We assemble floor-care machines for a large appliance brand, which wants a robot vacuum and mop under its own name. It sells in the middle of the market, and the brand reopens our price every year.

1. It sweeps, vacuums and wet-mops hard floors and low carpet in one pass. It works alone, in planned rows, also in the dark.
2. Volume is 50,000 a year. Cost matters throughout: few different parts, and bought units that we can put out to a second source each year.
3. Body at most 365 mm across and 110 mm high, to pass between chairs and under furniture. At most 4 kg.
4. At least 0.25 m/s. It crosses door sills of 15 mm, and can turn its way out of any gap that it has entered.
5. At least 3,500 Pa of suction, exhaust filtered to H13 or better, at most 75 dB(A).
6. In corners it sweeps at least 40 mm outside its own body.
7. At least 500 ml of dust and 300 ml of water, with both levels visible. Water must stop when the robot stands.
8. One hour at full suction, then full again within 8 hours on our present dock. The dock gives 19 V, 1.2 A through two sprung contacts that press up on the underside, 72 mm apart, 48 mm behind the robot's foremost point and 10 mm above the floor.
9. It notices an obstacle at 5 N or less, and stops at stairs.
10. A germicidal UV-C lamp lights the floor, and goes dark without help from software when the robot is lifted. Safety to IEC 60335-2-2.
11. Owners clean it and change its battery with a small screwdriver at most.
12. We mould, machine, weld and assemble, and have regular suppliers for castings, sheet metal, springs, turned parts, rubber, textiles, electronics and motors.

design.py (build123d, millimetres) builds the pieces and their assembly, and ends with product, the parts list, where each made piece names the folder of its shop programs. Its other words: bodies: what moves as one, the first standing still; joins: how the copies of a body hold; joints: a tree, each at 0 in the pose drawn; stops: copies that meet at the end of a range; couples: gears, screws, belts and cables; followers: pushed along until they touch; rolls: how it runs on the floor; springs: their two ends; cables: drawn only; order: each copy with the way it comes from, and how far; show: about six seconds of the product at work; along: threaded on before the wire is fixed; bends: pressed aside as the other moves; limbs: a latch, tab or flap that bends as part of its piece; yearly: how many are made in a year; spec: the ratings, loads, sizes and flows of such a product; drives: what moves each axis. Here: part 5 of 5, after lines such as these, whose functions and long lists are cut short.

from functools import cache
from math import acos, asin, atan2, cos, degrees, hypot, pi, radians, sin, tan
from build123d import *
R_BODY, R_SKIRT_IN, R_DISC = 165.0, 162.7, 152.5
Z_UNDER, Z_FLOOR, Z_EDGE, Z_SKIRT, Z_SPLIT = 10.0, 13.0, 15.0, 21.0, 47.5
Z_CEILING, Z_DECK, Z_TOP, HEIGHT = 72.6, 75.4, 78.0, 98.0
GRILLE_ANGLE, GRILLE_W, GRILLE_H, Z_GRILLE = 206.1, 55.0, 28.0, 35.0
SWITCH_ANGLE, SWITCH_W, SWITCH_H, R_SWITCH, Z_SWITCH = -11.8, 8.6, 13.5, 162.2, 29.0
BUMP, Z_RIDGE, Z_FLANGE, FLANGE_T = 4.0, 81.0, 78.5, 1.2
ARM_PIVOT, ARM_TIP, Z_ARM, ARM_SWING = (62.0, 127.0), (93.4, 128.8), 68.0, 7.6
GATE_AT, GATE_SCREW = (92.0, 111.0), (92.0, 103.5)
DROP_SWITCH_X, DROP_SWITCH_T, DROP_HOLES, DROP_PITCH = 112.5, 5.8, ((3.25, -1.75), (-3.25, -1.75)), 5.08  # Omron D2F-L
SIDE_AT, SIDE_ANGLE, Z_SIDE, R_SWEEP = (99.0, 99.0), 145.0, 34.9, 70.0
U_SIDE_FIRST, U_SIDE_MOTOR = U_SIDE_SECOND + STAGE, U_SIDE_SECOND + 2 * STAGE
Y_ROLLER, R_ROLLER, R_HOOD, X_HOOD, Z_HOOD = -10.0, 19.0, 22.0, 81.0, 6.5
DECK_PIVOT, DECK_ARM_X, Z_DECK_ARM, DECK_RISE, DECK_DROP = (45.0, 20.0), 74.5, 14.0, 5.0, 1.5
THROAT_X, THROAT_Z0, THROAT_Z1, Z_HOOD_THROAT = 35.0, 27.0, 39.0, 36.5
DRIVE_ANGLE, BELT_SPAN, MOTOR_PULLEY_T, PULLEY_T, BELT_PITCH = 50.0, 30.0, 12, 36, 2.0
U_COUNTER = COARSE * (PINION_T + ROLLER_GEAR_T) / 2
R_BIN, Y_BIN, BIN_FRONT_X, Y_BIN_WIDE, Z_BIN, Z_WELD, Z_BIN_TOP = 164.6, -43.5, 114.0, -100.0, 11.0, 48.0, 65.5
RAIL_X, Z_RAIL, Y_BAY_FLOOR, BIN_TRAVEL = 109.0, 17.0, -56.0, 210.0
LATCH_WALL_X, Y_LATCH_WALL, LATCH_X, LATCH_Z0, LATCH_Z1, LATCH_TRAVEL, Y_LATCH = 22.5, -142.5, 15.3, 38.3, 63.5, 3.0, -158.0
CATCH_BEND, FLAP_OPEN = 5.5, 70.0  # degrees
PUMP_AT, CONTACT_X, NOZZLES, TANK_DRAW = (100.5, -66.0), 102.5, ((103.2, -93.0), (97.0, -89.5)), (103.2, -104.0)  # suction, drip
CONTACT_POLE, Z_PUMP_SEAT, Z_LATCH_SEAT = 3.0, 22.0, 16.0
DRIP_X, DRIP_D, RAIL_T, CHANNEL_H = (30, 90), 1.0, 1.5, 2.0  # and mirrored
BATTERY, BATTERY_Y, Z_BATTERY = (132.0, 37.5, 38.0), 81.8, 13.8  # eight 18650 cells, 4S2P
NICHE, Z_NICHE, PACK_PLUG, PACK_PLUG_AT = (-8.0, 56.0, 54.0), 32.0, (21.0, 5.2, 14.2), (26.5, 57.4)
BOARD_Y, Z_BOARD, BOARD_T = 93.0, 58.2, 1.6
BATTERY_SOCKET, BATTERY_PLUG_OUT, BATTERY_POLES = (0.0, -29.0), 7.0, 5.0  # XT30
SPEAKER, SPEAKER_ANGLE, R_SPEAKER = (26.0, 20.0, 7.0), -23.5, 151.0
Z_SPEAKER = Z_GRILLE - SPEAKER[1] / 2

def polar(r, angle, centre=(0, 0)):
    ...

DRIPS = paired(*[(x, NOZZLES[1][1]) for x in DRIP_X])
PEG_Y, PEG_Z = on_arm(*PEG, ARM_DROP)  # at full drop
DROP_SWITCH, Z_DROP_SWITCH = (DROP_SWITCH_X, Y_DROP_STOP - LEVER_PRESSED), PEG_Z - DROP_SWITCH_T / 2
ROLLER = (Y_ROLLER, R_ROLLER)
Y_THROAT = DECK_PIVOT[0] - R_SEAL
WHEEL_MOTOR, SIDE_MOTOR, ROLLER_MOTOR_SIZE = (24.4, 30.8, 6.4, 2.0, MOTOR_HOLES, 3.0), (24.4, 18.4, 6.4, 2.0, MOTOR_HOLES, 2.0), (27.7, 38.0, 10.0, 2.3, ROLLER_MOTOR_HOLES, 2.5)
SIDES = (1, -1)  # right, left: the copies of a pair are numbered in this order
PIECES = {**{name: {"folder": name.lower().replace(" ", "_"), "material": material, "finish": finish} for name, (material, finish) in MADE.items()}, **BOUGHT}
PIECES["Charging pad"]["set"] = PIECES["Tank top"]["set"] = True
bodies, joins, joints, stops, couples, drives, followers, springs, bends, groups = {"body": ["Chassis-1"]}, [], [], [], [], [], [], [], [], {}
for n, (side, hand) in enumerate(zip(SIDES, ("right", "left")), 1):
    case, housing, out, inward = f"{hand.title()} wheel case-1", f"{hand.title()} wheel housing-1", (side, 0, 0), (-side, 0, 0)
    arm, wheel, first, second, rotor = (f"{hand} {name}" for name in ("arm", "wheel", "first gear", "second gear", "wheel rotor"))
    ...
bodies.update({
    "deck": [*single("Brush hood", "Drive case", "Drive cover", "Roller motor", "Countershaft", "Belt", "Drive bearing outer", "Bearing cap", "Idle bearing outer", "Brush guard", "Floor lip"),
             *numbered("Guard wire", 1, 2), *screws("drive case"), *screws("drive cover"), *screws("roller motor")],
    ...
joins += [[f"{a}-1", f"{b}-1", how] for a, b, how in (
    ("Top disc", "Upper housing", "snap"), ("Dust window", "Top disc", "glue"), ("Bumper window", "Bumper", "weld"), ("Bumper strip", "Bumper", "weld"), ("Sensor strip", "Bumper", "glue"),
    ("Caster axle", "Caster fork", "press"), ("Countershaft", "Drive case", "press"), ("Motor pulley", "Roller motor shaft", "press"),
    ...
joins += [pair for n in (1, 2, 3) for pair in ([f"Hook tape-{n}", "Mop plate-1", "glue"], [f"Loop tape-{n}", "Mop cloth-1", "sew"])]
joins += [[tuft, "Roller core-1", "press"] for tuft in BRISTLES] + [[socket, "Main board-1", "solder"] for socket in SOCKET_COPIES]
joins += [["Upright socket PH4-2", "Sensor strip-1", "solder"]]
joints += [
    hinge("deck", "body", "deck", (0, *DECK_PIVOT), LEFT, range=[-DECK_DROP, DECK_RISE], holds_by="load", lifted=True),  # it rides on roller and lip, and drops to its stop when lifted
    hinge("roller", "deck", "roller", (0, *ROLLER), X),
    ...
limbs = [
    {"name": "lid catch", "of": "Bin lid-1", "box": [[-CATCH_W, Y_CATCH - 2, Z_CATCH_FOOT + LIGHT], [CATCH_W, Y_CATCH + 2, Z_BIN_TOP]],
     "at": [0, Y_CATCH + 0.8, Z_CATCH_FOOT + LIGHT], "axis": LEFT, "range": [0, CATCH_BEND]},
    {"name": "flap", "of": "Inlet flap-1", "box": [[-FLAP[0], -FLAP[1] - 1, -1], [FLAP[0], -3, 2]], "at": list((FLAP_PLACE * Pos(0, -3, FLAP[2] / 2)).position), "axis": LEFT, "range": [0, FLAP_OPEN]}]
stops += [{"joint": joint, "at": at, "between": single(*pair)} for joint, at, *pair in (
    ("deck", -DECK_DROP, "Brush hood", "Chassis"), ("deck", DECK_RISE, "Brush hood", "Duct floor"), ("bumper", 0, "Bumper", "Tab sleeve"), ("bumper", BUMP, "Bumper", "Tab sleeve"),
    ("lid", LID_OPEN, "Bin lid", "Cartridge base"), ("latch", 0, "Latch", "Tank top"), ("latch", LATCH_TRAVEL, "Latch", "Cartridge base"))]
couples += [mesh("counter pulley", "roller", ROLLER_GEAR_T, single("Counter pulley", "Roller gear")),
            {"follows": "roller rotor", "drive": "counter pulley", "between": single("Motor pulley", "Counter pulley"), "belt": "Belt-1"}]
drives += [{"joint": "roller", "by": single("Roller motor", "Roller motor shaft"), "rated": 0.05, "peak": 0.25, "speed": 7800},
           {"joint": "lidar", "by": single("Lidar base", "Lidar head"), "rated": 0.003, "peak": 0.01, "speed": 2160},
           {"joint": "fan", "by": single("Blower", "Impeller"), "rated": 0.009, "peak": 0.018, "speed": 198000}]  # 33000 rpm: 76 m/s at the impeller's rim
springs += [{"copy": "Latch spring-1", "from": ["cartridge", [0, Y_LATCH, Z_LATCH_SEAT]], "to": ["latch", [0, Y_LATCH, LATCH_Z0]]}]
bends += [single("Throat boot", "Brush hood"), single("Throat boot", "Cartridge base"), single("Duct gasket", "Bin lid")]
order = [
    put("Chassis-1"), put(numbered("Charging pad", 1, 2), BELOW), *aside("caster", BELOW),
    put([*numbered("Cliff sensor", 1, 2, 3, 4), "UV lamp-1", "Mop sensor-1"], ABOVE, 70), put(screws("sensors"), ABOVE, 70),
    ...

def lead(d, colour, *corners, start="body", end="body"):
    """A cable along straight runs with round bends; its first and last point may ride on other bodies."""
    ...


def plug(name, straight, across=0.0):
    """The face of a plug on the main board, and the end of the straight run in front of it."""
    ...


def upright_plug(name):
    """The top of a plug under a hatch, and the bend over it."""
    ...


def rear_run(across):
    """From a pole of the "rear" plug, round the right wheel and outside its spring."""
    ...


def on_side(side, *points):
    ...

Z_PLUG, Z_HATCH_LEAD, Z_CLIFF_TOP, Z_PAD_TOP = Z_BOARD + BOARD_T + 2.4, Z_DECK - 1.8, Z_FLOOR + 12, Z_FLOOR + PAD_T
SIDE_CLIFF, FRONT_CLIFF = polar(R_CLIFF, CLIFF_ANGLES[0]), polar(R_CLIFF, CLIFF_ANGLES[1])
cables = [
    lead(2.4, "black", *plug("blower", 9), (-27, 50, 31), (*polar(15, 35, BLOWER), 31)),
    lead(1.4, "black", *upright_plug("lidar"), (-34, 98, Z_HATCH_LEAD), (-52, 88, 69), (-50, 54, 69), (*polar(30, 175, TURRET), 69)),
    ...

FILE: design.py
for k, colour in ((1, "red"), (-1, "black")):  # the two wires of each pair
    pole, y_plug = k * BATTERY_POLES / 2, BOARD_Y + BATTERY_SOCKET[1] - BATTERY_PLUG_OUT
    x, y, z = *PACK_PLUG_AT, Z_FLOOR + BATTERY_POLES + pole
    contact, terminal = CONTACT_X + k * CONTACT_POLE, polar(R_SPEAKER + 3, SPEAKER_ANGLE + 2 * k)
    tag = polar(U_COUNTER + BELT_SPAN + k * (ROLLER_MOTOR_SIZE[0] / 2 - 3), DRIVE_ANGLE, ROLLER)
    cables += [
        lead(2.0, colour, (pole, y_plug, Z_PLUG), (pole, y_plug - 9, Z_PLUG), (pole, y_plug - 9, 47), (pole, y, 40), (pole, y, z), (x - PACK_PLUG[0] / 2, y, z)),
        lead(2.0, colour, (x + PACK_PLUG[0] / 2, y, z), (x + 16, y, z), (x + 25, BATTERY_Y - BATTERY[1] / 2, z + 8)),
        lead(1.2, colour, *plug("lamp and pump", 8, k - 3), (12 + k, 52, 42), (20 + k, 40, 33), (20 + k, 40, Z_FLOOR + 10)),
        lead(1.2, colour, *plug("lamp and pump", 30, k + 3), (19.5 + k, 4, 59), (60 + k, -39.5, 60 + k), (contact, -38.4, 60 + k), (contact, -37.1, Z_WELD + 0.75)),
        lead(1.2, colour, (contact, Y_BIN - 3.05, Z_WELD), (contact, -58, Z_WELD), (contact, -58, Z_PUMP_SEAT + 14), start="cartridge", end="cartridge"),
        lead(1.5, colour, *plug("roller", 5, 2 * k), (25 + 1.5 * k, 50, 58), (25 + k, 38, 51 + 2 * k), (29, tag[0], 50 + 6 * k), (X_HOOD - ROLLER_MOTOR_SIZE[1] - 1.5, *tag), end="deck"),
        lead(1.2, colour, *rear_run(k - 4), (138 + k, -31, Z_SWITCH + 3.5 * k), (*polar(R_SWITCH - 11, SWITCH_ANGLE), Z_SWITCH + 3.5 * k)),
        lead(1.2, colour, *rear_run(k + 4), (*terminal, 59), (*terminal, Z_SPEAKER + SPEAKER[1]))]
    for side, hand in zip(SIDES, ("right", "left")):
        tag = polar(U_SIDE_MOTOR + k * (SIDE_MOTOR[0] / 2 - 3), SIDE_ANGLE, SIDE_AT)
        blade, z_run = (DROP_SWITCH_X - k * DROP_PITCH, DROP_SWITCH[1] - 6.1), 53 - 0.6 * k  # the common terminal, and the one that is normally closed
        cables += [lead(1.2, colour, *plug(f"{hand} brush", 6, side * k), *on_side(side, (*polar(3, 90, tag), 59.5), (*tag, Z_SIDE + SIDE_MOTOR[1] + 1.5))),
                   lead(1.0, "yellow", *plug(f"{hand} wheel", 6, side * (k - 6)),
                        *on_side(side, (95.2, 66, z_run), (95.2, blade[1], z_run), (*blade, z_run - 1.5), (*blade, PEG_Z + 0.45)))]
for side, hand in zip(SIDES, ("right", "left")):
    cables += [
        lead(2.6, "black", *plug(f"{hand} wheel", 10, side * 1), *on_side(side, (98, 66, 53), (99, 39, 49), (90.1, 40.1, 32.8)), end=f"{hand} arm"),
        lead(1.6, "grey", *plug(f"{hand} side cliff", 20), *on_side(side, (*SIDE_CLIFF, 52), (*SIDE_CLIFF, Z_CLIFF_TOP))),
        lead(1.6, "grey", *plug(f"{hand} front cliff", 6), *on_side(side, (*FRONT_CLIFF, 42), (*FRONT_CLIFF, Z_CLIFF_TOP))),
        lead(1.2, "green", *upright_plug(f"{hand} gate"), *on_side(side, (50, 115, Z_HATCH_LEAD), (63, 114, 69), (74, 109, 59), (*GATE_AT, 57), (*GATE_AT, Z_ARM - 4)))]


def working(turns):
    """The roller sweeps rearward, onto the lip."""
    return {"right brush": 360 * turns, "left brush": 360 * turns, "roller": -720 * turns, "lidar": 540 * turns, "fan": 1080 * turns}


product = {
    "name": "Robot vacuum and mop with lidar", "yearly": 50000, "pieces": PIECES,
    "bodies": bodies, "joins": joins, "joints": joints, "stops": stops, "couples": couples, "drives": drives, "followers": followers,
    "springs": springs, "bends": bends, "limbs": limbs, "cables": cables, "order": order,
    "rolls": {"along": [0, 1, 0], "wheels": [["right wheel", "Tyre-1"], ["left wheel", "Tyre-2"], ["caster roller", "Caster roller-1"]]},
    "show": [{"move": {"keys": -2}, "seconds": 0.3}, {"move": {"keys": 0}, "seconds": 0.2},
             {"move": {"roll": 350, **working(3)}, "seconds": 2.2, "steady": True},
             {"move": {"bumper": BUMP, "deck": DECK_RISE, **working(3.4)}, "seconds": 0.3},
             {"move": {"roll": 150, "caster": 180, "bumper": 0, "deck": 0, **working(5)}, "seconds": 1.3},
             {"move": {"latch": LATCH_TRAVEL}, "seconds": 0.3}, {"move": {"cartridge": BIN_TRAVEL}, "seconds": 0.9},
             {"move": {"lid catch": CATCH_BEND}, "seconds": 0.2}, {"move": {"lid": 100}, "seconds": 0.7}],
    "spec": {"size": [2 * R_BODY, 2 * R_BODY, HEIGHT], "volts": 14.4,
             "grams": 3500,
             "flows": [{"of": "air", "in": [0, Y_THROAT + 2, THROAT_Z0 + 6], "out": [*polar(R_BODY - 7, GRILLE_ANGLE - 2.6), Z_GRILLE], "open": {"flap": FLAP_OPEN}},
                       {"of": "water", "in": [TANK_DRAW[0] - 6, TANK_DRAW[1] - 10, Z_BIN + 7], "out": [*DRIPS[-1], Z_BIN + RAIL_T + 1]}]}}
